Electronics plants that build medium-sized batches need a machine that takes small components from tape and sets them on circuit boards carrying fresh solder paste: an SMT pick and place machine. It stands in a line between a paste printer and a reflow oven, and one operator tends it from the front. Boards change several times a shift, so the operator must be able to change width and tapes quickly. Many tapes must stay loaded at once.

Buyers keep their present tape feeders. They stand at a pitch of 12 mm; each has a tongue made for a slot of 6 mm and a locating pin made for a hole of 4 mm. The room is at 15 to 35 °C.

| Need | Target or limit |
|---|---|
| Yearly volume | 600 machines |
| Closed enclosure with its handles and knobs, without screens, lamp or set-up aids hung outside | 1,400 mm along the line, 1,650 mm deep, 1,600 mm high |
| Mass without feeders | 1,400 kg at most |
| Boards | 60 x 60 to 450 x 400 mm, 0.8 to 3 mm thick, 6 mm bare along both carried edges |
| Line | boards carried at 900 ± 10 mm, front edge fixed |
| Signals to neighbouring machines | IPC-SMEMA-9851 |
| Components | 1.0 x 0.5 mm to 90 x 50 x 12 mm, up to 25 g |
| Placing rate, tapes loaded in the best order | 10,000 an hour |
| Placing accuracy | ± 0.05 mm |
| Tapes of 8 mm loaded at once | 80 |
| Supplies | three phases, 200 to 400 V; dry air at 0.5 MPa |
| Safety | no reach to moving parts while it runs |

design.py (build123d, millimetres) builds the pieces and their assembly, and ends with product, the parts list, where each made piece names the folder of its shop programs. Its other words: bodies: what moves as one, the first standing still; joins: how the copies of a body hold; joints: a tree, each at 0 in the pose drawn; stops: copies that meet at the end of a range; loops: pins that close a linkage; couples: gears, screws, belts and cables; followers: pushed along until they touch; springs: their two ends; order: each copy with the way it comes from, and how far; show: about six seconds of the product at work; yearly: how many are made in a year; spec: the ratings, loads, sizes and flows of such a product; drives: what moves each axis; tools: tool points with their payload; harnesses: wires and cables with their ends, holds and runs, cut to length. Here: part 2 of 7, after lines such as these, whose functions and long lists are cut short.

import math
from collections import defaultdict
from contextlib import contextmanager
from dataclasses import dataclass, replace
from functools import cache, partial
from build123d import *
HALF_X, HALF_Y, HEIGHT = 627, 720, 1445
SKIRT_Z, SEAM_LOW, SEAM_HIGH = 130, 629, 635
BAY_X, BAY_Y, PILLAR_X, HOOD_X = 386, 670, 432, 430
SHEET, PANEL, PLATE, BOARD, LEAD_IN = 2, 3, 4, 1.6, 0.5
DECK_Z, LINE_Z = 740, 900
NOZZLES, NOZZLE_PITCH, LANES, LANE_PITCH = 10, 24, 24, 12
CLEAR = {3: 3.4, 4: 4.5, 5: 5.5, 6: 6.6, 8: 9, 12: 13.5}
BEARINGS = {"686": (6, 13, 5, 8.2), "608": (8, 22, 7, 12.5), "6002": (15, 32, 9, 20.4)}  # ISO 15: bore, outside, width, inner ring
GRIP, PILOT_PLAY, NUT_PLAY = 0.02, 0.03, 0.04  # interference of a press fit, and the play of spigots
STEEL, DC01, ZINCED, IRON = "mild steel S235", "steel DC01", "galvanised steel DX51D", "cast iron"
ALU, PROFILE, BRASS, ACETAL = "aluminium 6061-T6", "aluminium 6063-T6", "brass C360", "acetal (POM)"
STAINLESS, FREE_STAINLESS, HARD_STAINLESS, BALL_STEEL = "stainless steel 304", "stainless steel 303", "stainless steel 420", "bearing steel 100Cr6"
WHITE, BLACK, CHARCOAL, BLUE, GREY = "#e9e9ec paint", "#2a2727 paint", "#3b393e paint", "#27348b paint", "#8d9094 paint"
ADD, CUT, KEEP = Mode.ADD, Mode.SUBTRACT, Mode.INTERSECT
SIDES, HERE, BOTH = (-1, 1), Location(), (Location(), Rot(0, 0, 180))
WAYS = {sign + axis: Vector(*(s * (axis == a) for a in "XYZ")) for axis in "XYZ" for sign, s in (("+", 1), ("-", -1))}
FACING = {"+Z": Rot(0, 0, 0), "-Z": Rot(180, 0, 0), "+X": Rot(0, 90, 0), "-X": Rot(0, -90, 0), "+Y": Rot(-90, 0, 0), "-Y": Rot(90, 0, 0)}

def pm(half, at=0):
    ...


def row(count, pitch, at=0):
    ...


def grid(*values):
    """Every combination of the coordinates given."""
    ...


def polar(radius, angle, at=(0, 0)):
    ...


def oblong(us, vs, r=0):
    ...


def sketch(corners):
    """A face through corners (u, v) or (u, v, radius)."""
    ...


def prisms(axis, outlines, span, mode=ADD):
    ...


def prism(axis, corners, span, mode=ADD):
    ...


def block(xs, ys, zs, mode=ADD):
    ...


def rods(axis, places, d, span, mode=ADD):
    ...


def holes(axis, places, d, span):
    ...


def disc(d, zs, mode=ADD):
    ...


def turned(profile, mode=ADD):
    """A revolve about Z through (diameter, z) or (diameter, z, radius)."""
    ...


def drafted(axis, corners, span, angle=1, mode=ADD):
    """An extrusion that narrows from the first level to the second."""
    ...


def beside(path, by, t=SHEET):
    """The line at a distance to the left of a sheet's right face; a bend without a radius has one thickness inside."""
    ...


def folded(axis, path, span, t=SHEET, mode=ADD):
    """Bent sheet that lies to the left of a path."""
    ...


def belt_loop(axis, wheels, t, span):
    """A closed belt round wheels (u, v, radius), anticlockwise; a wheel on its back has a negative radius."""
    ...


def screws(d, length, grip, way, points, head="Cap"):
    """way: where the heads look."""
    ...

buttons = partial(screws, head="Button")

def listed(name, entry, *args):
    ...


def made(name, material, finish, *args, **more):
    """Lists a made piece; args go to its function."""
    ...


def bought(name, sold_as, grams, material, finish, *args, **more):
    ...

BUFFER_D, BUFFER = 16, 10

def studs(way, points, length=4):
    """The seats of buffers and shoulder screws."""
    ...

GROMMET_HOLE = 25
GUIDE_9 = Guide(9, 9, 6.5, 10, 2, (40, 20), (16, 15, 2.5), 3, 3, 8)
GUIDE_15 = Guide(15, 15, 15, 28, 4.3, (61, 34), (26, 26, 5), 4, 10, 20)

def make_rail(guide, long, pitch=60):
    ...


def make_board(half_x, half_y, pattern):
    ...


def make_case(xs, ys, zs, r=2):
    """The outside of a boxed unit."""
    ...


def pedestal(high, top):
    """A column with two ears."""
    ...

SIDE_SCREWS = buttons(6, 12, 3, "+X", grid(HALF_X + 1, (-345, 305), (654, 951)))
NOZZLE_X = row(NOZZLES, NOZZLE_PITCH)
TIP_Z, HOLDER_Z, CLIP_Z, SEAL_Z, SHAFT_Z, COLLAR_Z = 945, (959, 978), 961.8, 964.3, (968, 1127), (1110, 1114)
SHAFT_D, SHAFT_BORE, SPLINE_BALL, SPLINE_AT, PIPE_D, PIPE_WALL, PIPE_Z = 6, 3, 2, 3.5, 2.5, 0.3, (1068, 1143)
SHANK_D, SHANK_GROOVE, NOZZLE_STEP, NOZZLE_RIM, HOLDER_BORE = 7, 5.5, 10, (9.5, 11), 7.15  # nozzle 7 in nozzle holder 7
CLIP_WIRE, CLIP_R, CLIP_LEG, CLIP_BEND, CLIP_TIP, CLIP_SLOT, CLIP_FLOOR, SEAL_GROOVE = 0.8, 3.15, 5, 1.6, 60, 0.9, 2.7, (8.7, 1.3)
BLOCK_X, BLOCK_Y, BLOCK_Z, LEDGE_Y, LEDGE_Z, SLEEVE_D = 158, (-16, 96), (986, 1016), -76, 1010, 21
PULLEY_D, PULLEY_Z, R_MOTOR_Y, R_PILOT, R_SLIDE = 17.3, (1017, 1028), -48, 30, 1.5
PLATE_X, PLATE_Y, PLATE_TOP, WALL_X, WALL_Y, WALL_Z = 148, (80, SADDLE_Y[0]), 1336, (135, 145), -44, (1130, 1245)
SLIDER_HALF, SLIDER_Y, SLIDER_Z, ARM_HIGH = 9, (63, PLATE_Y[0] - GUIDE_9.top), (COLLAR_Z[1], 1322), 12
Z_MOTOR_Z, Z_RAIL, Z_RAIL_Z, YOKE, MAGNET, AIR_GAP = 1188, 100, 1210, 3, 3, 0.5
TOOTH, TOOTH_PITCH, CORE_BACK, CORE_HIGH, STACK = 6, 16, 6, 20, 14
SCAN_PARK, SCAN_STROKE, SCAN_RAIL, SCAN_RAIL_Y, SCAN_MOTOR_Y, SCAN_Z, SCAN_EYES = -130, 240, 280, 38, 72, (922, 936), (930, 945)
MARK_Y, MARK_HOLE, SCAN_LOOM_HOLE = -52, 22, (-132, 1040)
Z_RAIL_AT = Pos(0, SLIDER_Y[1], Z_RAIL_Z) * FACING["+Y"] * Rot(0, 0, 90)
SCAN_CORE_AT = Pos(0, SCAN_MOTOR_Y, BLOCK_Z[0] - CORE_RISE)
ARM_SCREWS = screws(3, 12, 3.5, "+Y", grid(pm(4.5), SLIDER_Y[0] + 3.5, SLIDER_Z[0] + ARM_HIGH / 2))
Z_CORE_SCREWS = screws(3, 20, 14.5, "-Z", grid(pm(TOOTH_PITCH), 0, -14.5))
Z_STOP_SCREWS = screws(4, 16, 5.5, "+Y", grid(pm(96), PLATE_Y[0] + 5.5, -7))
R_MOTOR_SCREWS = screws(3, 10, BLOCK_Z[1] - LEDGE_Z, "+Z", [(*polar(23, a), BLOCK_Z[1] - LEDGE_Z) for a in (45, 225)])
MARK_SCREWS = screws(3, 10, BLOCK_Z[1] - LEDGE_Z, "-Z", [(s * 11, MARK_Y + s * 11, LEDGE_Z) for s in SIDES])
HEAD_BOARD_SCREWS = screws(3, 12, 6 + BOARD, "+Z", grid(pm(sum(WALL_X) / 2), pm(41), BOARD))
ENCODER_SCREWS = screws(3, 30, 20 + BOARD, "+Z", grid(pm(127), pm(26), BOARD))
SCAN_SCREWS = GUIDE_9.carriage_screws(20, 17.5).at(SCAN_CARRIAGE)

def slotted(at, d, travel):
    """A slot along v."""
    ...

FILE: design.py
@made("Seal cap", BRASS, "brass")
def make_seal_cap():
    low, end = COLLAR_Z[1] + BEARINGS["686"][2], SHAFT_Z[1]
    with BuildPart() as p:
        turned([(SHAFT_D + 0.05, low), (8, low), (8, end + 5), (PIPE_D + 0.2, end + 5), (PIPE_D + 0.2, end + 1.3), (4.1, end + 1.3), (4.1, end), (SHAFT_D + 0.05, end)])
    return p.part


def turned_nozzle_holder():
    (low, high), floor = HOLDER_Z, HOLDER_Z[0] + 7.3
    with BuildPart() as p:
        turned([(HOLDER_BORE, low), (11, low), (11, high), (SHAFT_D + 0.05, high), (SHAFT_D + 0.05, SHAFT_Z[0]), (SHAFT_BORE, SHAFT_Z[0]), (SHAFT_BORE, floor), (HOLDER_BORE, floor)])
    return p.part


@made("Nozzle holder", FREE_STAINLESS, "stainless steel")
def make_nozzle_holder():
    with BuildPart() as p:
        add(turned_nozzle_holder())
        disc(SEAL_GROOVE[0], pm(SEAL_GROOVE[1] / 2, SEAL_Z), CUT)
        for s in SIDES:
            block(pm(6), (s * CLIP_FLOOR, s * 6), pm(CLIP_SLOT / 2, CLIP_Z), CUT)
    return p.part


@made("Nozzle clip", "spring steel", "steel", flexible=True)
def make_nozzle_clip():
    with BuildPart() as p:
        with BuildLine() as wire:
            CenterArc((-CLIP_LEG, CLIP_BEND - CLIP_R), CLIP_BEND, 270 - CLIP_TIP, CLIP_TIP)
            Line((-CLIP_LEG, -CLIP_R), (CLIP_LEG, -CLIP_R))
            CenterArc((CLIP_LEG, 0), CLIP_R, -90, 180)
            Line((CLIP_LEG, CLIP_R), (-CLIP_LEG, CLIP_R))
            CenterArc((-CLIP_LEG, CLIP_R - CLIP_BEND), CLIP_BEND, 90, CLIP_TIP)
        with BuildSketch(Plane(wire.wire() @ 0, z_dir=wire.wire() % 0)):
            Circle(CLIP_WIRE / 2)
        sweep(path=wire.wire())
    return p.part


@made("Nozzle body", FREE_STAINLESS, "blackened steel")
def make_nozzle_body():
    step, groove = HOLDER_Z[0] - TIP_Z, CLIP_Z - TIP_Z
    with BuildPart() as p:
        turned([(2.5, 7), (6, 7), (6, NOZZLE_RIM[0]), *grid(14, NOZZLE_RIM), (NOZZLE_STEP, NOZZLE_RIM[1]), (NOZZLE_STEP, step), (SHANK_D, step), (SHANK_D, groove - 1.15), (SHANK_GROOVE, groove - 0.4),
                (SHANK_GROOVE, groove + 0.4), (SHANK_D, groove + 1.15), (SHANK_D, step + 6.1), (5.4, step + 7), (3.5, step + 7), (3.5, 12), (2.5, 12)])
    return p.part


@made("Nozzle tip", HARD_STAINLESS, "blackened steel", 0.8, 1.4, 4)
@made("Fine nozzle tip", HARD_STAINLESS, "blackened steel", 0.4, 0.7, 2)
def make_nozzle_tip(bore, nose, neck):
    with BuildPart() as p:
        turned([(bore, 0), (nose, 0), (1.4, 1.5), (2.46, 3), (2.46, 12), (3.3, 12), (3.3, 13), (1.2, 13), (1.2, neck), (bore, neck)])
    return p.part


@bought("Suction pad", "vacuum cup 8, conductive silicone, for a stem of 2.5", 0.2, "silicone", "black rubber")
def make_suction_pad():
    with BuildPart() as p:
        turned([(7.4, -2), (8, -2), (4.4, 0.5), (4.4, 4.5), (2.3, 4.5), (2.3, 0)])
    return p.part


@made("Z slider", ALU, "aluminium")
def make_z_slider():
    with BuildPart() as p:
        block(pm(SLIDER_HALF), SLIDER_Y, SLIDER_Z)
        ARM_SCREWS.clear(3.5)
        GUIDE_9.rail_screws(Z_RAIL, 40).at(Z_RAIL_AT).tap(SLIDER_Y[1] - SLIDER_Y[0])
    return p.part


@made("Z arm", ALU, "aluminium")
def make_z_arm():
    z = SLIDER_Z[0]
    with BuildPart() as p:
        block(pm(SLIDER_HALF), (-10, SLIDER_Y[0]), (z, z + ARM_HIGH))
        disc(BEARINGS["686"][1] - GRIP / 2, (z, z + BEARINGS["686"][2]), CUT)
        disc(11, (z, z + ARM_HIGH), CUT)
        ARM_SCREWS.tap()
    return p.part


@made("Z stop bar", ALU, "aluminium")
def make_z_stop_bar():
    with BuildPart() as p:
        block(pm(120), (PLATE_Y[0] - 18, PLATE_Y[0]), (-12, -2))
        Z_STOP_SCREWS.tap(18)
    return p.part


bought("Z rail", f"profile rail 9 x {Z_RAIL}", 38, BALL_STEEL, "steel", GUIDE_9, Z_RAIL, 40)(make_rail)
bought("Scan rail", f"profile rail 9 x {SCAN_RAIL}", 106, BALL_STEEL, "steel", GUIDE_9, SCAN_RAIL, 40)(make_rail)
made("Z stop strip", "rubber", "black rubber", pm(120), pm(8), (0, 2))(make_case)
made("Z yoke", STEEL, "zinc steel", pm(48), pm(8), (0, YOKE), 0)(make_case)
made("Scan yoke", STEEL, "zinc steel", pm(144), pm(8), (0, YOKE), 0)(make_case)
bought("Z magnets", "magnet strip NdFeB N35SH, 96 x 14 x 3, 8 poles", 30, "magnet NdFeB", "nickel", pm(48), pm(7), (YOKE, YOKE + MAGNET), 0.5)(make_case)
bought("Scan magnets", "magnet strip NdFeB N35SH, 288 x 14 x 3, 24 poles", 90, "magnet NdFeB", "nickel", pm(144), pm(7), (YOKE, YOKE + MAGNET), 0.5)(make_case)
bought("Z scale", "magnetic scale 52 x 10, pole pairs of 2", 2, "ceramic ferrite magnet", "black plastic", pm(26), pm(5), (0, 1.3), 0.5)(make_case)
bought("Scan scale", "magnetic scale 260 x 6, pole pairs of 2", 6, "ceramic ferrite magnet", "black plastic", pm(130), pm(3, 14.5), (0, 1.3), 0.5)(make_case)
bought("Scan read head", "magnetic encoder read head 5 V 0.2 W, 1 micron, with lead", 4, ALU, "black plastic", pm(8), pm(3, 14.5), (1.8, GUIDE_9.top), 0.5)(make_case)


def stacked_motor_core():
    with BuildPart() as p:
        block(pm(TOOTH_PITCH + TOOTH / 2), pm(STACK / 2), (0, CORE_BACK))
        prisms("Y", [oblong(pm(TOOTH / 2, x), (0, CORE_HIGH)) for x in row(3, TOOTH_PITCH)], pm(STACK / 2))
    return p.part


@made("Motor core", "electrical steel M270-35A", "steel")
def make_motor_core():
    with BuildPart() as p:
        add(stacked_motor_core())
        Z_CORE_SCREWS.tap()
    return p.part


@made("Motor winding", "copper winding", "copper")
def make_motor_winding():
    span = (CORE_BACK, CORE_HIGH - 1)
    with BuildPart() as p:
        prism("Z", oblong(pm(1.5 * TOOTH_PITCH), pm(11.7), 4), span)
        prisms("Z", [oblong(pm(TOOTH / 2 + 0.2, x), pm(STACK / 2 + 0.2)) for x in row(3, TOOTH_PITCH)], span, CUT)
    return p.part


R_MOTOR = "brushless servo motor 40 flange, 36 V 50 W, 3000 rpm, with encoder"


@bought("R motor case", R_MOTOR, 310, ALU, "black paint", threads=R_MOTOR_SCREWS.threads())
def make_r_motor_case():
    with BuildPart() as p:
        prism("Z", oblong(pm(20), pm(20), 3), (-62, 0))
        disc(R_PILOT, (0, 2.5))
        disc(8.1, (-30, 2.5), CUT)
        R_MOTOR_SCREWS.sockets()
    return p.part


@bought("R motor shaft", R_MOTOR, 20, "steel C45", "steel", 8, 20)
def make_motor_shaft(d, long):
    with BuildPart() as p:
        disc(d, (-29.9, long))
    return p.part


@bought("R motor pulley", "timing pulley GT2, 28 teeth, flanged, clamp hub 8", 6, ALU, "aluminium", 8, PULLEY_D, 9)
def make_flanged_pulley(bore, d, wide):
    with BuildPart() as p:
        turned([(bore, 0), (d + 4, 0), (d + 4, 1), (d, 1), (d, wide - 1), (d + 4, wide - 1), (d + 4, wide), (bore, wide)])
    return p.part


@bought("R belt", "timing belt GT2, toothed on both sides, 6 wide", 4, "rubber", "black rubber")
def make_r_belt():
    """It weaves through five spindle pulleys."""
    r = PULLEY_D / 2
    with BuildPart() as p:
        belt_loop("Z", [(0, R_MOTOR_Y, r)] + [(x, 0, r * (-1) ** k) for k, x in enumerate(row(5, -NOZZLE_PITCH))], 1.4, (1020, 1026))
    return p.part


@bought("Mark camera", "GigE camera 29 x 29, 24 V 3 W, with telecentric lens, coaxial light and inputs for two remote heads", 140, ALU, "black anodised", threads=MARK_SCREWS.threads())
def make_mark_camera():
    with BuildPart() as p:
        prism("Z", oblong(pm(14.5), pm(14.5, MARK_Y), 1), (BLOCK_Z[1], BLOCK_Z[1] + 42))
        rods("Z", [(0, MARK_Y)], 20, (960, BLOCK_Z[1]))
        MARK_SCREWS.sockets()
    return p.part


PRISM = 5  # half its side


@made("Scan housing", ALU, "black anodised")
def make_scan_housing():
    (low, nose), seat, top = SCAN_Z, SCAN_CORE_AT.position.Z, BLOCK_Z[0] - GUIDE_9.top
    with BuildPart() as p:
        prism("X", [(-14, low), (88, low), (88, seat), (56, seat), (56, top), (20, top), (20, nose), (-14, nose)], pm(21))
        prisms("Z", [[(s * 13, -14), (s * 21, -14), (s * 21, 20), (s * 13, 20, 7)] for s in SIDES], SCAN_Z, CUT)
        prism("Z", oblong(pm(PRISM + 1.5), pm(PRISM + 1.5), 3.2), (SCAN_EYES[0] - PRISM, nose), CUT)
        holes("Y", grid(0, SCAN_EYES[0]), 8.1, (0, 88))
        holes("Y", grid(0, SCAN_EYES[1]), 8.1, (20, 88))
        SCAN_SCREWS.clear(40)
        Z_CORE_SCREWS.at(SCAN_CORE_AT).clear(30)
    return p.part


@bought("Scan camera", "pencil camera 8 x 66 with lens, 24 V 1 W, with solder pads at its back", 15, STAINLESS, "black anodised")
def make_scan_camera():
    with BuildPart() as p:
        rods("Y", [(0, 0)], 8, (22, 88))
    return p.part


@bought("Scan prism", "right-angle mirror prism 10 x 10", 1.3, "glass", "clear")
def make_scan_prism():
    with BuildPart() as p:
        prism("X", [(-PRISM, SCAN_EYES[0] - PRISM), (PRISM, SCAN_EYES[0] - PRISM), (-PRISM, SCAN_EYES[0] + PRISM)], pm(PRISM))
    return p.part


@bought("Scan light", "flat LED frame light 26 x 26, 24 V 1 W, with lead", 2, ALU, "white plastic")
def make_scan_light():
    with BuildPart() as p:
        prism("Z", oblong(pm(13), pm(13), 2), (SCAN_Z[1], SCAN_Z[1] + 1.5))
        block(pm(8), pm(8), pm(2, SCAN_Z[1]), CUT)
    return p.part


@made("Head board", "FR4", "green plastic")
def make_head_board():
    return make_board(147, 47, HEAD_BOARD_SCREWS)


@made("Encoder board", "FR4", "green plastic")
def make_encoder_board():
    return make_board(132, 35, ENCODER_SCREWS)


# ================================================================ Conveyor to IPC-SMEMA-9851; on a side, y counts from its inner face toward the board

FIXED_EDGE, WIDTH, WIDTHS = -250, 360, (50, 460)
CONVEYOR_HALF, CONVEYOR_SIDE, CONVEYOR_Z, BELT, WHEEL_D, WHEEL_X, BELT_RAIL = 620, 10, (845, 905), 1, 40, 596, 3
WHEEL_Z = LINE_Z - BELT - WHEEL_D / 2
TABLE_Z, TABLE_Y, TABLE_STROKE, BLADE_LIFT, BLADE_TOP, GUIDE_X = (812, 820), -20, 20, 5, 899.6, 150
LEAD_X, LEAD_Z, STAND, SHOE, WIDTH_MOTOR_X, WIDTH_PULLEY_D = 330, 800, 20, 14, 420, 24
CONVEYOR_SIDES = Pos(0, FIXED_EDGE, 0), Pos(0, FIXED_EDGE + WIDTH, 0) * BOTH[1]
SHOE_Y = -CONVEYOR_SIDE - SHOE / 2
WIDTH_ENDS = [FIXED_EDGE + w - SHOE_Y + s * GUIDE_15.carriage[0] / 2 for w, s in zip(WIDTHS, SIDES)]
WIDTH_RAIL = WIDTH_ENDS[1] - WIDTH_ENDS[0] - 1
WIDTH_RAILS = [Pos(x, sum(WIDTH_ENDS) / 2, DECK_Z) * Rot(0, 0, 90) for x in pm(LEAD_X)]
LEGS = [Pos(x, -CONVEYOR_SIDE, 0) for x in pm(LEAD_X)]
FRONT_STANDS, REAR_STANDS = [CONVEYOR_SIDES[0] * leg for leg in LEGS], [Pos(x, WIDTH_ENDS[1], 0) * BOTH[1] for x in pm(LEAD_X)]
BELT_MOTOR = Pos(WHEEL_X, -CONVEYOR_SIDE, WHEEL_Z) * FACING["+Y"]
WIDTH_MOTOR = Pos(WIDTH_MOTOR_X, -288, LEAD_Z) * FACING["-Y"]
WIDTH_BELT_Y = (-284, -299)
SENSORS = [Pos(x, 0, 850) for x in (-480, 275, 480)]
BUSHES = [Pos(x, TABLE_Y, DECK_Z) for x in pm(GUIDE_X)]

STEPPER_HOLE = 22.5
STEPPER_SCREWS = screws(3, 10, 6, "+Z", grid(pm(15.5), pm(15.5), 6))  # NEMA 17
WIDTH_MOTOR_SCREWS = screws(3, 6, PANEL, "+Z", grid(pm(15.5), pm(15.5), PANEL)).at(WIDTH_MOTOR)
WIDTH_BRACKET_SCREWS = screws(5, 12, PANEL, "+Z", grid(pm(16, WIDTH_MOTOR_X), -308, DECK_Z + PANEL))
STAND_SCREWS = screws(6, 20, 10, "+Z", grid(pm(30), -STAND / 2, DECK_Z + 10))
LEG_SCREWS = screws(5, 20, 11, "-Y", grid(pm(11), -11, 855))
SHOE_SCREWS = GUIDE_15.carriage_screws(12, 7.5).at(Pos(0, -SHOE / 2, DECK_Z))
LEAD_NUT_SCREWS = screws(4, 12, 5, "-Y", grid(pm(14), -SHOE - 5, LEAD_Z))
WIDTH_STOPS = screws(6, 12, 0, "+Z", grid(pm(LEAD_X + 12), WIDTH_ENDS[0] - 5, DECK_Z))
RAIL_STRIP_SCREWS = buttons(4, 10, BELT_RAIL, "+Y", grid((-540, -295, 295, 540), BELT_RAIL, 880))
LIP_SCREWS = buttons(3, 8, SHEET, "+Z", grid(row(4, 160), -CONVEYOR_SIDE / 2, CONVEYOR_Z[1] + SHEET))
BLADE_STUDS = studs("+Y", grid(pm(200), BELT_RAIL, 884), 3)
IDLER_STUD = studs("+Y", [(-WHEEL_X, 0, WHEEL_Z)])
SENSOR_SCREWS = screws(3, 20, 14, "+Y", grid(pm(9), 14, 0))
TABLE_SCREWS = screws(6, 16, 8, "+Z", grid((-GUIDE_X, 0, GUIDE_X), TABLE_Y, TABLE_Z[1]))
BUSH_SCREWS = screws(4, 12, 6, "+Z", [(*polar(19, a), 6) for a in row(4, 90)])
LIFT_SCREWS = screws(5, 65, 55, "+Z", grid(pm(17), pm(17, TABLE_Y), DECK_Z + 55))


@made("Conveyor side", ALU, "aluminium")
def make_conveyor_side():
    with BuildPart() as p:
        block(pm(CONVEYOR_HALF), (-CONVEYOR_SIDE, 0), CONVEYOR_Z)
        holes("Y", [(WHEEL_X, WHEEL_Z)], STEPPER_HOLE, (-CONVEYOR_SIDE, 0))
        STEPPER_SCREWS.at(BELT_MOTOR).clear(4)
        BLADE_STUDS.bore(CLEAR[6], -BELT_RAIL - CONVEYOR_SIDE, 0)
        for pattern in (LEG_SCREWS.at(*LEGS), RAIL_STRIP_SCREWS, IDLER_STUD, SENSOR_SCREWS.at(*SENSORS)):
            pattern.tap(CONVEYOR_SIDE)
        LIP_SCREWS.tap()
    return p.part


@made("Belt rail", STAINLESS, "stainless steel")
def make_belt_rail():
    with BuildPart() as p:
        prism("Y", oblong(pm(WHEEL_X - 26), (864, LINE_Z - BELT - 0.1), 4), (0, BELT_RAIL))
        RAIL_STRIP_SCREWS.clear()
        BLADE_STUDS.tap(BELT_RAIL)
    return p.part


@made("Clamp blade", STAINLESS, "stainless steel")
def make_clamp_blade():
    foot, span = TABLE_Z[1] + TABLE_STROKE - BLADE_LIFT, pm(SHEET / 2, BELT_RAIL + 1.25)
    half = [(255, BLADE_TOP, 2), (255, 866, 3), (215, 866, 3), (215, foot, 3), (185, foot, 3), (185, 866, 3)]
    with BuildPart() as p:
        prism("Y", half + [(-x, z, r) for x, z, r in half[::-1]], span)
        prisms("Y", [slotted((s.position.X, s.position.Z - BLADE_LIFT / 2), 6.25, BLADE_LIFT / 2 - 0.15) for s in BLADE_STUDS.seats], span, CUT)
    return p.part


@made("Clamp lip", STAINLESS, "stainless steel")
def make_clamp_lip():
    with BuildPart() as p:
        prism("Z", oblong(pm(260), (-CONVEYOR_SIDE, 5), 2), (CONVEYOR_Z[1], CONVEYOR_Z[1] + SHEET))
        LIP_SCREWS.clear()
    return p.part


def turned_drive_pulley():
    with BuildPart() as p:
        turned([(5.02, 0.2), (WHEEL_D, 0.2), (WHEEL_D, 3.2), (WHEEL_D + 1.6, 3.2), (WHEEL_D + 1.6, 5), (16, 5), (16, 14), (5.02, 14)])
    return p.part


@made("Drive pulley", ALU, "aluminium")
def make_drive_pulley():
    with BuildPart() as p:
        add(turned_drive_pulley())
        holes("X", [(0, 10)], 3, (0, 8))
    return p.part


@made("Idler pulley", ACETAL, "white plastic")
def make_idler_pulley():
    with BuildPart() as p:
        turned([(6.1, 0.2), (WHEEL_D, 0.2), (WHEEL_D, 3.2), (WHEEL_D + 1.6, 3.2), (WHEEL_D + 1.6, 6.8), (6.1, 6.8)])
    return p.part


@bought("Conveyor belt", "elastic antistatic flat belt 2.6 x 1, endless", 8, "rubber PU", "black rubber")
def make_conveyor_belt():
    with BuildPart() as p:
        belt_loop("Y", grid(pm(WHEEL_X), WHEEL_Z, WHEEL_D / 2), BELT, (0.4, 3))
    return p.part


@bought("Link belt", "timing belt HTD 3M, 9 wide, 1395 long", 30, "rubber", "black rubber", pm(LEAD_X), WIDTH_BELT_Y[0])
@bought("Width belt", "timing belt HTD 3M, 9 wide, 255 long", 6, "rubber", "black rubber", (LEAD_X, WIDTH_MOTOR_X), WIDTH_BELT_Y[1])
def make_width_belt(xs, y):
    with BuildPart() as p:
        belt_loop("Y", grid(xs, LEAD_Z, WIDTH_PULLEY_D / 2), 1.4, pm(4.5, y - 6))
    return p.part


STEPPER = "stepper motor NEMA 17, 24 V 10 W, 0.4 N m"


@bought("Stepper case", STEPPER, 280, ALU, "black paint", threads=STEPPER_SCREWS.threads())
def make_stepper_case():
    with BuildPart() as p:
        prism("Z", oblong(pm(21), pm(21), 4), (-40, 0))
        disc(22, (0, 2))
        disc(5.1, (-30, 2), CUT)
        STEPPER_SCREWS.sockets()
    return p.part


bought("Stepper shaft", STEPPER, 8, "steel C45", "steel", 5, 24)(make_motor_shaft)
bought("Screw pulley", "timing pulley HTD 3M, 26 teeth, clamp hub 8", 12, ALU, "aluminium", 8, WIDTH_PULLEY_D, 12)(make_flanged_pulley)
bought("Width motor pulley", "timing pulley HTD 3M, 26 teeth, clamp hub 5", 13, ALU, "aluminium", 5, WIDTH_PULLEY_D, 12)(make_flanged_pulley)
bought("Width rail", f"profile rail 15 x {WIDTH_RAIL:g}", 680, BALL_STEEL, "steel", GUIDE_15, WIDTH_RAIL)(make_rail)
LEAD_SET = "lead screw and flanged nut Tr12 x 3, ends turned to 8"


@bought("Lead screw", LEAD_SET, 400, "steel C45", "steel")
def make_lead_screw():
    with BuildPart() as p:
        rods("Y", [(0, LEAD_Z)], 12, (FIXED_EDGE - CONVEYOR_SIDE, WIDTH_ENDS[1]))
        rods("Y", [(0, LEAD_Z)], 8, (WIDTH_BELT_Y[1] - 13, WIDTH_ENDS[1] + 8))
    return p.part


@bought("Lead nut", LEAD_SET, 50, "phosphor bronze", "brass")
def make_lead_nut():
    with BuildPart() as p:
        rods("Y", [(0, LEAD_Z)], 36, (-SHOE - 5, -SHOE))
        rods("Y", [(0, LEAD_Z)], 18, (-SHOE, 0))
        holes("Y", [(0, LEAD_Z)], 12.1, pm(30))
        LEAD_NUT_SCREWS.clear()
    return p.part


@made("Conveyor stand", ALU, "black anodised")
def make_conveyor_stand():
    with BuildPart() as p:
        prism("Y", [(x, z + LEAD_Z, *r) for x, z, *r in pedestal(LEAD_Z - DECK_Z, 66)], (-STAND, 0))
        holes("Y", [(0, LEAD_Z)], 18, (-STAND, 0))
        holes("Y", [(0, LEAD_Z)], BEARINGS["608"][1] - GRIP, (-BEARINGS["608"][2], 0))
        LEG_SCREWS.clear(STAND)
        STAND_SCREWS.clear()
    return p.part


@made("Conveyor shoe", ALU, "black anodised")
def make_conveyor_shoe():
    sole = DECK_Z + GUIDE_15.top
    half = [(20, sole), (20, sole + 7.5), (SHOE / 2, sole + 7.5), (SHOE / 2, LEAD_Z + 66)]
    with BuildPart() as p:
        prism("X", [(y - SHOE / 2, z) for y, z in half + [(-y, z) for y, z in half[::-1]]], pm(21))
        holes("Y", [(0, LEAD_Z)], 18.1, (-SHOE, 0))
        LEG_SCREWS.clear(SHOE)
        SHOE_SCREWS.clear()
        LEAD_NUT_SCREWS.tap(SHOE)
    return p.part


@made("Width bracket", DC01, "zinc steel")
def make_width_bracket():
    y = WIDTH_MOTOR.position.Y
    with BuildPart() as p:
        folded("X", [(y - 30, DECK_Z), (y, DECK_Z), (y, LEAD_Z + 24)], pm(28, WIDTH_MOTOR_X), PANEL)
        holes("Y", [(WIDTH_MOTOR_X, LEAD_Z)], STEPPER_HOLE, pm(PANEL, y))
        WIDTH_MOTOR_SCREWS.clear()
        prisms("Z", [oblong(pm(5, s.position.X), pm(2.75, s.position.Y), 2.75) for s in WIDTH_BRACKET_SCREWS.seats], pm(PANEL, DECK_Z), CUT)  # to tension the belt
    return p.part


@bought("Board sensor", "photoelectric proximity sensor 24 V 0.4 W, with lead", 12, "PBT-GF30", "black plastic")
def make_board_sensor():
    with BuildPart() as p:
        prism("Y", oblong(pm(14), pm(4.5), 1), (0, 14))
        rods("Z", [(0, 10)], 6, (4, 5.5))
        SENSOR_SCREWS.clear()
    return p.part


@made("Push-up table", STEEL, "blackened steel")
def make_push_up_table():
    with BuildPart() as p:
        prism("Z", oblong(pm(245), pm(235, TABLE_Y), 8), TABLE_Z)
        TABLE_SCREWS.clear()
    return p.part


@made("Table guide", "hardened shaft steel", "steel")
def make_table_guide():
    with BuildPart() as p:
        turned([(0, DECK_Z + 2), (14, DECK_Z + 2), (16, DECK_Z + 4), (16, TABLE_Z[0]), (0, TABLE_Z[0])])
        TABLE_SCREWS.at(Pos(0, -TABLE_Y, 0)).tap()
    return p.part


@bought("Ball bush", "flanged linear ball bush 16 x 28 x 70", 190, BALL_STEEL, "steel")
def make_ball_bush():
    with BuildPart() as p:
        turned([(16.04, 0), (48, 0), (48, 6), (28, 6), (28, 70), (16.04, 70)])
        BUSH_SCREWS.clear()
    return p.part


LIFT_CYLINDER = "compact air cylinder 32 x 20, ISO 21287, with push-in fittings and two reed switches"


@bought("Lift cylinder", LIFT_CYLINDER, 230, ALU, "aluminium")
def make_lift_cylinder():
    with BuildPart() as p:
        prism("Z", oblong(pm(23), pm(23, TABLE_Y), 4), (DECK_Z, DECK_Z + 61))
        holes("Z", [(0, TABLE_Y)], 32, (DECK_Z + 10, DECK_Z + 20 + TABLE_STROKE))
        holes("Z", [(0, TABLE_Y)], 16.1, (DECK_Z + 10, DECK_Z + 61))
        LIFT_SCREWS.clear(6)
    return p.part


@bought("Lift rod", LIFT_CYLINDER, 90, STAINLESS, "stainless steel", threads=TABLE_SCREWS.threads()[1:2])
def make_lift_rod():
    with BuildPart() as p:
        rods("Z", [(0, TABLE_Y)], 31.9, (DECK_Z + 10, DECK_Z + 20))
        rods("Z", [(0, TABLE_Y)], 16, (DECK_Z + 20, TABLE_Z[0]))
        TABLE_SCREWS.sockets()
    return p.part


@made("Support pin", FREE_STAINLESS, "stainless steel")
def make_support_pin():
    high = BLADE_TOP + BLADE_LIFT - TABLE_STROKE - TABLE_Z[1] - 1.2
    with BuildPart() as p:
        turned([(0, 3), (12.1, 3), (12.1, 0), (18, 0), (18, 8), (8, 13), (8, high - 8), (2, high), (0, high)])
    return p.part


@listed("Pin magnet", {"bought": "MAGNET 12x3"})
def make_pin_magnet():
    with BuildPart() as p:
        disc(12, (0, 3))
    return p.part


# ================================================================ Nozzle station, part camera and reject tray

STATION_AT, PART_CAMERA_AT, REJECT_AT = Pos(-200, -365, 0), Pos(70, -365, DECK_Z), Pos(190, -365, DECK_Z)
STATION_Z, POCKET_Z, POCKET_Y, SHUTTER_STROKE, SHUTTER_TAB, SHUTTER_ROD_Z = (890, 911.5), 909.5, 15, 10, 143, 902.5
STATION_FOOT_SCREWS = screws(6, 16, PLATE, "+Z", grid(pm(100, 25), 55, DECK_Z + PLATE))
STATION_SCREWS = screws(5, 20, 16, "+Z", grid(pm(48), 0, STATION_Z[0] + 16))
SHUTTER_STUDS = studs("+Z", grid(pm(96), 0, STATION_Z[1]), 3)
SHUTTER_CYLINDER_SCREWS = screws(3, 25, 21, "+Z", grid(173, pm(9), STATION_Z[0] + 21))
SHUTTER_ROD_SCREW = buttons(3, 8, SHEET, "-X", [(SHUTTER_TAB - SHEET, 0, SHUTTER_ROD_Z)])
PART_CAMERA_SCREWS = screws(5, 16, 6, "+Z", grid(pm(40), 0, 6))


@made("Station pedestal", STEEL, BLACK)
def make_station_pedestal():
    top = STATION_Z[0] - PLATE
    with BuildPart() as p:
        folded("X", [(-28, top), (30, top), (30, DECK_Z), (66, DECK_Z)], (-130, 182), PLATE)
        STATION_FOOT_SCREWS.clear()
        STATION_SCREWS.tap(PLATE)
        SHUTTER_CYLINDER_SCREWS.tap(PLATE)
    return p.part


@made("Nozzle station", ALU, "black anodised")
def make_nozzle_station():
    with BuildPart() as p:
        prism("Z", oblong(pm(125), pm(28), 3), STATION_Z)
        holes("Z", grid(NOZZLE_X, pm(POCKET_Y)), 10, STATION_Z)
        holes("Z", grid(NOZZLE_X, pm(POCKET_Y)), 14.3, (POCKET_Z, STATION_Z[1]))
        STATION_SCREWS.clear(7)
        SHUTTER_STUDS.tap()
    return p.part


@made("Station shutter", STAINLESS, "stainless steel")
def make_station_shutter():
    z = STATION_Z[1] + 0.25
    with BuildPart() as p:
        folded("Y", [(-122, z), (SHUTTER_TAB - SHEET, z), (SHUTTER_TAB - SHEET, SHUTTER_ROD_Z - 6)], pm(28))
        prisms("Z", [oblong(pm(119, 5), pm(5.75, y), 5.75) for y in pm(POCKET_Y)], pm(3, z), CUT)
        holes("Z", grid(row(NOZZLES, NOZZLE_PITCH, SHUTTER_STROKE), pm(POCKET_Y)), 15, pm(3, z))
        prisms("Z", [oblong((s.position.X - 3, s.position.X + SHUTTER_STROKE + 3), pm(3.1), 3.1) for s in SHUTTER_STUDS.seats], pm(3, z), CUT)
        SHUTTER_ROD_SCREW.clear()
    return p.part


SHUTTER_CYLINDER = "compact air cylinder 10 x 10, with push-in fittings and two reed switches"


@bought("Shutter cylinder", SHUTTER_CYLINDER, 45, ALU, "aluminium")
def make_shutter_cylinder():
    with BuildPart() as p:
        prism("X", oblong(pm(13), pm(12.5, SHUTTER_ROD_Z), 1), (SHUTTER_TAB + 3, 180))
        holes("X", [(0, SHUTTER_ROD_Z)], 10, (168 - SHUTTER_STROKE, 174))
        holes("X", [(0, SHUTTER_ROD_Z)], 6.1, (SHUTTER_TAB, 174))
        SHUTTER_CYLINDER_SCREWS.clear(4)
    return p.part


@bought("Shutter rod", SHUTTER_CYLINDER, 8, STAINLESS, "stainless steel", threads=SHUTTER_ROD_SCREW.threads())
def make_shutter_rod():
    with BuildPart() as p:
        rods("X", [(0, SHUTTER_ROD_Z)], 9.9, (168, 174))
        rods("X", [(0, SHUTTER_ROD_Z)], 6, (SHUTTER_TAB, 168))
        SHUTTER_ROD_SCREW.sockets()
    return p.part


@bought("Part camera", "upward part camera with lens and dome light, GigE, 24 V 8 W, with leads", 700, ALU, "black anodised")
def make_part_camera():
    with BuildPart() as p:
        prism("Z", oblong(pm(48), pm(28), 4), (0, 6))
        prism("Z", oblong(pm(28), pm(28), 4), (6, 110))
        turned([(0, 110), (50, 110), (76, 145), (76, 160), (70, 160), (36, 125), (0, 125)])
        PART_CAMERA_SCREWS.clear()
    return p.part


@bought("Reject tray", "antistatic parts cup 70 x 56 x 120, with a seat for a magnet", 90, "PP ESD", "black plastic")
def make_reject_tray():
    with BuildPart() as p:
        prism("Z", oblong(pm(35), pm(28), 6), (0, 120))
        prism("Z", oblong(pm(33), pm(26), 4), (5, 120), CUT)
        disc(12.1, (0, 3), CUT)
    return p.part


# ================================================================ Feeder banks and the front of the bay; the rear is the same, turned

BANK_X, BANK_HALF, BED_X, BED_Y, BED_TOP, BED_WALL = 222, 153, 470, (-600, -498), 825, 12
SLOT_Y, SLOT_TOP, SLOT, PIN_BAR_TOP, SOCKET_Z, SOCKET_DEEP = (-606, -512), 840, 6, 885, 802, 10
GUARD_X, GUARD_Y, GUARD_Z, GUARD_TOP = 378, -592, 931, 988
CHUTE_Y, CHUTE_TOP, POST_HALF, POST_Y, POST_TOP, PANEL_Z, PANEL_X = -635, 767, 72, -662, 972, (300, 634), BAY_X - 2
BASE_X, BASE_Y, BASE_BAY, BASE_BAY_Y = HALF_X - SHEET, 665, BAY_X + SHEET, 435
WASTE_Z, BASE_COVER_Y, KICK_Z, GRIP_Z = 330, -512, (150, 206), 571
LANE_X, FEEDER_PLUG_X = row(LANES, LANE_PITCH), 0
BANKS = [Pos(x, 0, 0) for x in pm(BANK_X)]
BED_WINDOWS = [oblong(pm(18, x), pm(10, SOCKET_Z), 4.5) for x in pm(BANK_X)]
FEEDER_BOARD = Pos(0, BED_Y[0] - BOARD, SOCKET_Z) * FACING["+Y"] * Rot(0, 0, 180)

BED_BOLTS = screws(8, 100, BED_TOP - DECK_Z, "+Z", grid(pm(445), pm(28, sum(BED_Y) / 2), BED_TOP))
SLOT_PLATE_SCREWS = screws(4, 20, 10, "+Z", grid(pm(147), (-590, -528), BED_TOP + 10))
PIN_BAR_SCREWS = screws(5, 65, 54, "+Z", grid(pm(146), -506, BED_TOP + 54))
SOCKET_SCREWS = screws(3, 20, SOCKET_DEEP + BOARD, "-Y", grid(pm(148), BED_Y[0] - SOCKET_DEEP - BOARD, SOCKET_Z))
LATCH_SCREWS = screws(3, 30, 20, "-Y", grid(pm(120), BED_Y[0] - 20, 820))
GUIDE_SCREWS = screws(5, 12, PANEL, "+Z", grid(pm(GUARD_X + 20), (-582, -558), BED_TOP + PANEL))
GUARD_SCREWS = [buttons(5, 12, PANEL, way, grid(s * (GUARD_X + PANEL), GUARD_Y, (GUARD_Z, GUARD_TOP - 7))) for s, way in zip(SIDES, ("-X", "+X"))]
CHUTE_SCREWS = buttons(4, 10, SHEET, "-Y", grid((-325, -115, 115, 325), BED_Y[0] - SHEET, 779))
TAPE_GUIDE_SCREWS = buttons(5, 12, SHEET, "+Z", grid(pm(300), -402, DECK_Z + SHEET))
PANEL_SCREWS = buttons(4, 8, SHEET, "-Y", grid(row(3, 304), -BAY_Y, 621) + grid(pm(372), -BAY_Y, 312))
TRAY_SIDE_SCREWS = [buttons(5, 12, SHEET, way, grid(s * BAY_X, (-600, -545), 315)) for s, way in zip(SIDES, ("+X", "-X"))]
BASE_COVER_SCREWS = [buttons(5, 12, SHEET, way, grid(s * BAY_X, BASE_COVER_Y - 14, (230, 285))) for s, way in zip(SIDES, ("+X", "-X"))]
KICK_SCREWS = buttons(4, 16, 10, "-Y", grid(pm(352), BASE_COVER_Y - 10, pm(15, sum(KICK_Z) / 2)))
BLANK_SCREWS = buttons(4, 8, SHEET, "-Y", grid(pm(45), POST_Y - SHEET, (800, 920)))
SKIRT_SCREWS = buttons(4, 8, SHEET, "-Y", grid(pm(45), POST_Y - SHEET, 955))


@made("Bank bed", PROFILE, "black anodised")
def make_bank_bed():
    with BuildPart() as p:
        block(pm(BED_X), BED_Y, (DECK_Z, BED_TOP))
        block(pm(BED_X), (BED_Y[0] + BED_WALL, BED_Y[1] - BED_WALL), (DECK_Z + BED_WALL, BED_TOP - BED_WALL), CUT)
        prisms("Y", BED_WINDOWS, (BED_Y[0], BED_Y[0] + BED_WALL), CUT)
        BED_BOLTS.clear()
        for pattern in (SLOT_PLATE_SCREWS, PIN_BAR_SCREWS, LATCH_SCREWS):
            pattern.at(*BANKS).tap()
        for pattern in (SOCKET_SCREWS.at(*BANKS), GUIDE_SCREWS, CHUTE_SCREWS):
            pattern.tap(BED_WALL)
    return p.part


@made("Slot plate", BRASS, "brass")
def make_slot_plate():
    with BuildPart() as p:
        block(pm(BANK_HALF), SLOT_Y, (BED_TOP, SLOT_TOP))
        prisms("Y", [oblong(pm(SLOT / 2, x), pm(SLOT, SLOT_TOP)) for x in LANE_X], SLOT_Y, CUT)
        SLOT_PLATE_SCREWS.clear(5)
    return p.part


@made("Pin bar", ALU, "#77736a paint")
def make_pin_bar():
    """Each feeder's nose lies in a notch, and its locating pin in a hole."""
    span = (SLOT_Y[1], BED_Y[1])
    with BuildPart() as p:
        block(pm(BANK_HALF), span, (BED_TOP, PIN_BAR_TOP))
        prisms("Y", [oblong(pm(SLOT / 2, x), pm(10, PIN_BAR_TOP)) for x in LANE_X], span, CUT)
        holes("Y", grid(LANE_X, 862), 4, span)
        PIN_BAR_SCREWS.bore(CLEAR[5], -54, 6)
        prisms("Y", [oblong((s * LANE_X[-1], s * BANK_HALF), pm(6, PIN_BAR_TOP)) for s in SIDES], span, CUT)
    return p.part


@made("Socket strip", ACETAL, "black plastic")
def make_socket_strip():
    span = (BED_Y[0] - BOARD - SOCKET_DEEP, BED_Y[0] - BOARD)
    with BuildPart() as p:
        block(pm(BANK_HALF), span, pm(14, SOCKET_Z))
        prisms("Y", [oblong(pm(4, x), pm(10, SOCKET_Z), 3.2) for x in LANE_X], span, CUT)
        SOCKET_SCREWS.clear()
    return p.part


@made("Feeder board", "FR4", "black plastic")
def make_feeder_board():
    return make_board(BANK_HALF, 10, SOCKET_SCREWS.at(FEEDER_BOARD.inverse()))


@made("Latch bar", STAINLESS, "stainless steel")
def make_latch_bar():
    with BuildPart() as p:
        block(pm(BANK_HALF), (BED_Y[0] - 20, BED_Y[0]), (816, 824))
        LATCH_SCREWS.clear()
    return p.part


@made("Left bank guide", STAINLESS, "stainless steel", -1)
@made("Right bank guide", STAINLESS, "stainless steel", 1)
def make_bank_guide(side):
    with BuildPart() as p:
        folded("Y", [(side * GUARD_X, GUARD_TOP), (side * GUARD_X, BED_TOP), (side * (GUARD_X + 30), BED_TOP)][::side], (-602, -546), PANEL)
        block(pm(GUARD_X + 10), (GUARD_Y + 8, BED_Y[1]), (GUARD_Z + 10, GUARD_TOP), CUT)  # the head's motors pass here
        GUIDE_SCREWS.clear()
        GUARD_SCREWS[side > 0].clear()
    return p.part


@made("Guard bar", PROFILE, "#55534f paint", -674)
@made("Rear guard bar", PROFILE, "#55534f paint", -660)
def make_guard_bar(lip):
    """Its lip reaches forward to the hood's lower edge, or to the rear cover."""
    (front, back), (low, high), top = pm(6, GUARD_Y), pm(10, GUARD_Z), GUARD_TOP
    with BuildPart() as p:
        prism("X", [(front, low), (back, low), (back, top), (lip, top), (lip, top - 3), (front, top - 3), (front, top - 14), (back - 4, top - 14), (back - 4, high), (front, high)], pm(GUARD_X))
        for pattern in GUARD_SCREWS:
            pattern.tap()
    return p.part


@made("Tape guide", DC01, BLACK)
def make_tape_guide():
    """It turns the spent tape down into the bay."""
    with BuildPart() as p:
        folded("X", [(-446, 895), (-428, 865), (-428, DECK_Z), (-394, DECK_Z)], pm(PANEL_X))
        TAPE_GUIDE_SCREWS.clear()
    return p.part


@made("Chute cover", DC01, BLACK)
def make_chute_cover():
    lip, step = SHEET - BAY_Y, PANEL_Z[1] - 1
    with BuildPart() as p:
        folded("X", [(BED_Y[0] - SHEET, 786), (BED_Y[0] - SHEET, CHUTE_TOP), (CHUTE_Y, CHUTE_TOP), (CHUTE_Y, step), (lip, step), (lip, 610)], pm(PANEL_X))
        prisms("Y", [oblong(pm(half, x + shift), pm(3, 707), 3) for shift in pm(206) for x, half in ((-104, 6), (-57, 7), (68, 10))], pm(SHEET, CHUTE_Y), CUT)
        CHUTE_SCREWS.clear()
        PANEL_SCREWS.tap(SHEET)
    return p.part


@made("Centre post", DC01, BLACK, ())
@made("Rear centre post", DC01, BLACK, (BLANK_SCREWS, SKIRT_SCREWS))
def make_centre_post(patterns):
    with BuildPart() as p:
        folded("Z", [(-POST_HALF, CHUTE_Y), (-POST_HALF, POST_Y), (POST_HALF, POST_Y), (POST_HALF, CHUTE_Y)], (PANEL_Z[1] + 1.5, POST_TOP - 5))
        folded("X", [(CHUTE_Y, POST_TOP), (POST_Y, POST_TOP), (POST_Y, POST_TOP - 10)], pm(POST_HALF - 5))
        for pattern in patterns:
            pattern.tap(SHEET)
    return p.part


@made("Bay blank", DC01, BLACK)
def make_bay_blank():
    """It shuts the rear bay while that has no feeders."""
    with BuildPart() as p:
        prism("Y", oblong(pm(PANEL_X - 3), (CHUTE_TOP, 940), 3), (POST_Y - SHEET, POST_Y))
        BLANK_SCREWS.clear()
    return p.part


GRIP_HOLE = (48, 19)

@made("Lower panel", DC01, BLACK)
def make_lower_panel():
    with BuildPart() as p:
        prism("Y", oblong(pm(PANEL_X), PANEL_Z, 2), (-BAY_Y, SHEET - BAY_Y))
        prism("Y", oblong(pm(GRIP_HOLE[0] + 0.3), pm(GRIP_HOLE[1] + 0.3, GRIP_Z), 4), pm(SHEET, -BAY_Y), CUT)
        holes("Y", grid(-207, (586, 606)), 5, pm(SHEET, -BAY_Y))
        PANEL_SCREWS.clear()
    return p.part


GRIP_DEEP, GRIP_RIM = 22, 2.5


def grip_room():
    with BuildPart(mode=Mode.PRIVATE) as p:
        drafted("Z", oblong(pm(GRIP_HOLE[0] - 2.4), pm(GRIP_HOLE[1] - 2.4), 3), (GRIP_RIM, GRIP_RIM - GRIP_DEEP), 2)
        fillet(p.edges().group_by(Axis.Z)[0], 1.2)
    return p.part


@made("Panel grip", "ABS", "#333335 plastic")
def make_panel_grip():
    with BuildPart() as p:
        drafted("Z", oblong(pm(62), pm(32), 4), (GRIP_RIM, 0), 2)
        drafted("Z", oblong(pm(GRIP_HOLE[0]), pm(GRIP_HOLE[1]), 5.5), (0, -GRIP_DEEP), 2)
        add(grip_room(), mode=CUT)
    return p.part


@made("Waste tray", DC01, BLACK)
def make_waste_tray():
    with BuildPart() as p:
        folded("X", [(-BASE_BAY_Y - 2, WASTE_Z), (SHEET - BAY_Y, WASTE_Z), (SHEET - BAY_Y, PANEL_Z[0] + 2)], pm(PANEL_X - 2))
        folded("Y", [(BASE_BAY, 304), (BASE_BAY, WASTE_Z), (-BASE_BAY, WASTE_Z), (-BASE_BAY, 304)], (-618, -460))
        PANEL_SCREWS.tap(SHEET)
        for pattern in TRAY_SIDE_SCREWS:
            pattern.clear()
    return p.part


@made("Base cover", DC01, CHARCOAL)
def make_base_cover():
    back = BASE_COVER_Y + SHEET
    with BuildPart() as p:
        folded("Z", [(BASE_BAY, back - 26), (BASE_BAY, back), (-BASE_BAY, back), (-BASE_BAY, back - 26)], (SKIRT_Z - 6, 302))
        KICK_SCREWS.tap(SHEET)
        for pattern in BASE_COVER_SCREWS:
            pattern.clear()
    return p.part


@made("Kick strip", STEEL, CHARCOAL)
def make_kick_strip():
    with BuildPart() as p:
        prism("X", oblong((BASE_COVER_Y - 10, BASE_COVER_Y), KICK_Z, 1), pm(372))
        KICK_SCREWS.clear()
    return p.part


# ================================================================ Covers

LEAN, LEAN_Z, LEAN_R, BROW_R, ROOF_Y, CORNER_R = 18, 1278, 900, 20, 327, 6
LEAN_FOOT = LEAN_Z - LEAN_R * math.tan(math.radians(LEAN / 2))
CROWN = [(-ROOF_Y - 1, HEIGHT), ((HEIGHT - LEAN_Z) * math.tan(math.radians(LEAN)) - HALF_Y, HEIGHT, BROW_R), (-HALF_Y, LEAN_Z, LEAN_R)]
RETURN_Y, SIDE_SEAM_Y, SIDE_PANEL_Z, CHEEK_Z = -625, 644, 150, (1036, 990)
OPENING_Y, OPENING_Z, SIDE_PLATE_Y, SIDE_PLATE_TOP = (-312, 268), (857, 949), (-360, 320), 998
GRILLE_X, GRILLE_Z, GRILLE, GRILLE_PITCH = 547, 1046, (61, 70), 15
SWITCH_AT = Pos(572, -HALF_Y, 719) * FACING["-Y"]
SOCKET_AT = Pos(-476, -HALF_Y, 689) * FACING["-Y"]
POST_AT, LOOM_HOLE = Pos(535, -630, HEIGHT), (-540, 1385)
TOWER_AT = Pos(-513, 0, HEIGHT)
TUBE, TUBE_WALL, TUBE_Y = (60, 30), 3, (-296, ROOF_Y)
UNDER_ROOF = HEIGHT - SHEET
GRILLES = [Pos(x, -HALF_Y, GRILLE_Z) * FACING["-Y"] for x in pm(GRILLE_X)]

PILLAR_SCREWS = [buttons(5, 12, SHEET, way, grid(s * BAY_X, RETURN_Y - 14, (270, 288, 600))) for s, way in zip(SIDES, ("+X", "-X"))]
SIDE_PANEL_SCREWS = buttons(4, 10, SHEET, "+X", grid(HALF_X, pm(622), (165, 612)))
GRILLE_SCREWS = buttons(5, 8, 3.5, "+Z", grid(pm(48), pm(60), 1.5))
FAN_SCREWS = screws(4, 30, 26, "-Z", grid(pm(41.25), pm(41.25), -SHEET - PLATE - 26))
ROOF_SCREWS = buttons(4, 8, SHEET, "+Z", grid(row(3, 570), (TUBE_Y[0] + 14, ROOF_Y - 14), HEIGHT))
REAR_COVER_SCREWS = buttons(4, 8, SHEET, "+Z", grid(row(3, 380), -ROOF_Y - 15, HEIGHT))
SWIVEL_STOP = screws(5, 10, SHEET, "+Z", [(0, 31, 0)])
SHELF_SCREWS = buttons(5, 12, 2 * SHEET, "-Y", grid((520, 566), -HALF_Y - SHEET, (814, 900)))
STAND_PLATE_SCREWS = buttons(5, 12, PANEL + SHEET, "-Y", grid(pm(28, -571), -HALF_Y - PANEL, (750, 932)))
SOCKET_PLATE, BACKING = (21, 20), 5

HINGE_Y, HINGE_Z, HINGE_X, HOOD_OPEN, HOOD_SILL = -330, 1449, 290, 70, 1105
WINDOW_X, WINDOW_Z, PANE, REAR_WINDOW_X, REAR_WINDOW_Z = 363, (1131, 1404), 3, (188, 362), (1205, 1404)
END_BLOCK_X, APRON_Y, APRON_LOW, GRIP_BAR_AT, GRIP_BAR_D = 364, -653, 992, (-702, 1062), 22
STRUT_FOOT, STRUT_HEAD, STRUT_X, HOOD_RIB_Y = (-630, 1273), (-450, 1418), 416.5, -660
HINGES = [Pos(x, HINGE_Y, HINGE_Z) for x in pm(HINGE_X)]
LEAF_SCREWS = [buttons(5, 12, PLATE + SHEET, "+Z", grid(pm(22), s * 24, 0)) for s in SIDES]
APRON_SCREWS = buttons(4, 6, SHEET, "-Z", grid(row(5, 165), -702, HOOD_SILL - SHEET))
END_BLOCK_SCREWS = buttons(5, 12, SHEET, "+Y", grid(pm(397), APRON_Y + SHEET, (1056, 1084)))
STRUT_STUDS = [(studs(way, [(s * PILLAR_X, *STRUT_FOOT)]), studs(way, [(s * (HOOD_X - PLATE), *STRUT_HEAD)])) for s, way in zip(SIDES, ("+X", "-X"))]
HOOD_BUFFERS = [studs(way, [(s * PILLAR_X, HOOD_RIB_Y + BUFFER_D / 2, 1135)]) for s, way in zip(SIDES, ("+X", "-X"))]
HOOD_SLOT = (70, 200)  # radius and angle of the stop screws about the hinge
HOOD_STOPS = [studs(way, [(s * PILLAR_X, *polar(*HOOD_SLOT, (HINGE_Y, HINGE_Z)))]) for s, way in zip(SIDES, ("+X", "-X"))]
INTERLOCK_AT, KEY_AT = Pos(PILLAR_X, HOOD_RIB_Y + 15, 1185), Pos(HOOD_X - PLATE, HOOD_RIB_Y - 12, 1185)
INTERLOCK_SCREWS = screws(4, 12, 8, "-X", grid(-8, 0, pm(11)))


def skin(low, back=-ROOF_Y - 1):
    """The machine's profile from the roof over the brow, down to a level."""
    return [(back, HEIGHT), *CROWN[1:], (-HALF_Y, low)]


def window_cut(xs, zs, radii):
    """An opening in the lean, its upper and lower edge each square to the sheet."""
    for z, s, r in zip(zs, (1, -1), radii):
        angle = math.asin(max(z - LEAN_FOOT, 0) / LEAN_R)
        at = Plane((0, LEAN_R * (1 - math.cos(angle)) - HALF_Y, z), x_dir=(1, 0, 0), z_dir=(0, -math.cos(angle), math.sin(angle)))
        reach = 0.6 * s * (zs[1] - zs[0])
        extrude(at * sketch([(xs[0], 0, r), (xs[1], 0, r), (xs[1], reach), (xs[0], reach)]), 25, both=True, mode=CUT)


def make_pillar(side, front):
    span = (-HALF_Y, SHEET - HALF_Y)
    with BuildPart() as p:
        folded("X", skin(SEAM_HIGH), (side * PILLAR_X, side * BASE_X))
        if front:
            prism("Y", oblong(pm(48, side * GRILLE_X), pm(48, GRILLE_Z), 4), span, CUT)
            GRILLE_SCREWS.at(*GRILLES).clear()
            (SHELF_SCREWS if side > 0 else STAND_PLATE_SCREWS).clear()
            place, d = (SWITCH_AT, 22.5) if side > 0 else (SOCKET_AT, 16.5)
            holes("Y", [(place.position.X, place.position.Z)], d, span)
        if side > 0:
            holes("Z", [tuple(POST_AT.position)[:2]], 13, (UNDER_ROOF, HEIGHT))
            SWIVEL_STOP.at(POST_AT).clear()
    return p.part


for name, side, front in (("Stand pillar", -1, True), ("Switch pillar", 1, True), ("Rear right pillar", -1, False), ("Rear left pillar", 1, False)):
    made(name, DC01, WHITE, side, front)(make_pillar)


@made("Shelf backing", STEEL, WHITE, SHELF_SCREWS)
@made("Stand backing", STEEL, WHITE, STAND_PLATE_SCREWS)
def make_backing(pattern):
    """It bears the threads behind the pillar."""
    first, final = pattern.seats[0].position, pattern.seats[-1].position
    with BuildPart() as p:
        prism("Y", oblong((first.X - 10, final.X + 10), (first.Z - 10, final.Z + 10), 4), (SHEET - HALF_Y, SHEET + BACKING - HALF_Y))
        pattern.tap(BACKING)
    return p.part


def chamfered_corner(side, y):
    return [(side * PILLAR_X, y), (side * BAY_X, -BAY_Y), (side * BAY_X, RETURN_Y)]


@made("Left bay cheek", DC01, WHITE, -1)
@made("Right bay cheek", DC01, WHITE, 1)
def make_bay_cheek(side):
    corner = chamfered_corner(side, SHEET - HALF_Y)
    run = Vector(corner[1]) - Vector(corner[0])
    slant = Plane((*corner[0], 0), x_dir=run, z_dir=run.cross(WAYS["+Z"]))
    with BuildPart() as p:
        folded("Z", [(side * (PILLAR_X + 18), SHEET - HALF_Y), *corner][::-side], (SEAM_HIGH, CHEEK_Z[0]))
        extrude(slant * sketch([(3, CHEEK_Z[0]), (run.length - 3, CHEEK_Z[1]), (150, CHEEK_Z[1]), (150, CHEEK_Z[0] + 9), (3, CHEEK_Z[0] + 9)]), 80, both=True, mode=CUT)
    return p.part


@made("Left lower pillar", DC01, WHITE, -1)
@made("Right lower pillar", DC01, WHITE, 1)
def make_lower_pillar(side):
    with BuildPart() as p:
        folded("Z", [(side * HALF_X, -SIDE_SEAM_Y - 0.5), (side * HALF_X, -HALF_Y, CORNER_R), *chamfered_corner(side, -HALF_Y)][::-side], (SKIRT_Z, SEAM_LOW))
        PILLAR_SCREWS[side > 0].clear()
    return p.part


RIB_ENDS = CHEEK_Z[0] + 1, -ROOF_Y - TUBE[0] / 2 - 1


@made("Rear pillar rib", STEEL, WHITE)
def make_rear_pillar_rib():
    """It is slim, so that the beam passes."""
    with BuildPart() as p:
        prism("X", beside(skin(*RIB_ENDS), SHEET) + beside(skin(*RIB_ENDS), 17)[::-1], pm(PLATE / 2))
    return p.part


@made("Pillar rib", STEEL, WHITE)
def make_pillar_rib():
    low, back = RIB_ENDS
    with BuildPart() as p:
        prism("X", beside(skin(low, back), SHEET) + [(-612, low), (-612, 1330, 30), (-570, 1385, 30), (back, 1385)], pm(PLATE / 2))
        for pattern in (STRUT_STUDS[1][0], HOOD_BUFFERS[1], HOOD_STOPS[1], INTERLOCK_SCREWS.at(INTERLOCK_AT)):
            pattern.at(Pos(-PILLAR_X - PLATE / 2, 0, 0)).tap(PLATE)
    return p.part


@made("Left side cover", DC01, WHITE, -1)
@made("Right side cover", DC01, WHITE, 1)
def make_side_cover(side):
    half = skin(SEAM_HIGH)[1:]
    with BuildPart() as p:
        prism("X", half + [(-y, *rest) for y, *rest in half[::-1]], (0, SHEET))
        prism("X", oblong(OPENING_Y, OPENING_Z, 8), (0, SHEET), CUT)
        holes("X", [(side * LOOM_HOLE[0], LOOM_HOLE[1])], GROMMET_HOLE, (0, SHEET))
        SIDE_SCREWS.at(Pos(-BASE_X, 0, 0)).clear()
    return p.part


@made("Conveyor cover", DC01, WHITE)
def make_conveyor_cover():
    with BuildPart() as p:
        prism("X", oblong(SIDE_PLATE_Y, (SEAM_HIGH, SIDE_PLATE_TOP), 3), (0, 1))
        prism("X", oblong(OPENING_Y, OPENING_Z, 8), (0, 1), CUT)
        SIDE_SCREWS.at(Pos(-HALF_X, 0, 0)).clear()
    return p.part


@made("Side panel", DC01, WHITE)
def make_side_panel():
    with BuildPart() as p:
        prism("X", oblong(pm(SIDE_SEAM_Y - 0.5), (SIDE_PANEL_Z, SEAM_LOW), 2), (BASE_X, HALF_X))
        SIDE_PANEL_SCREWS.clear()
    return p.part
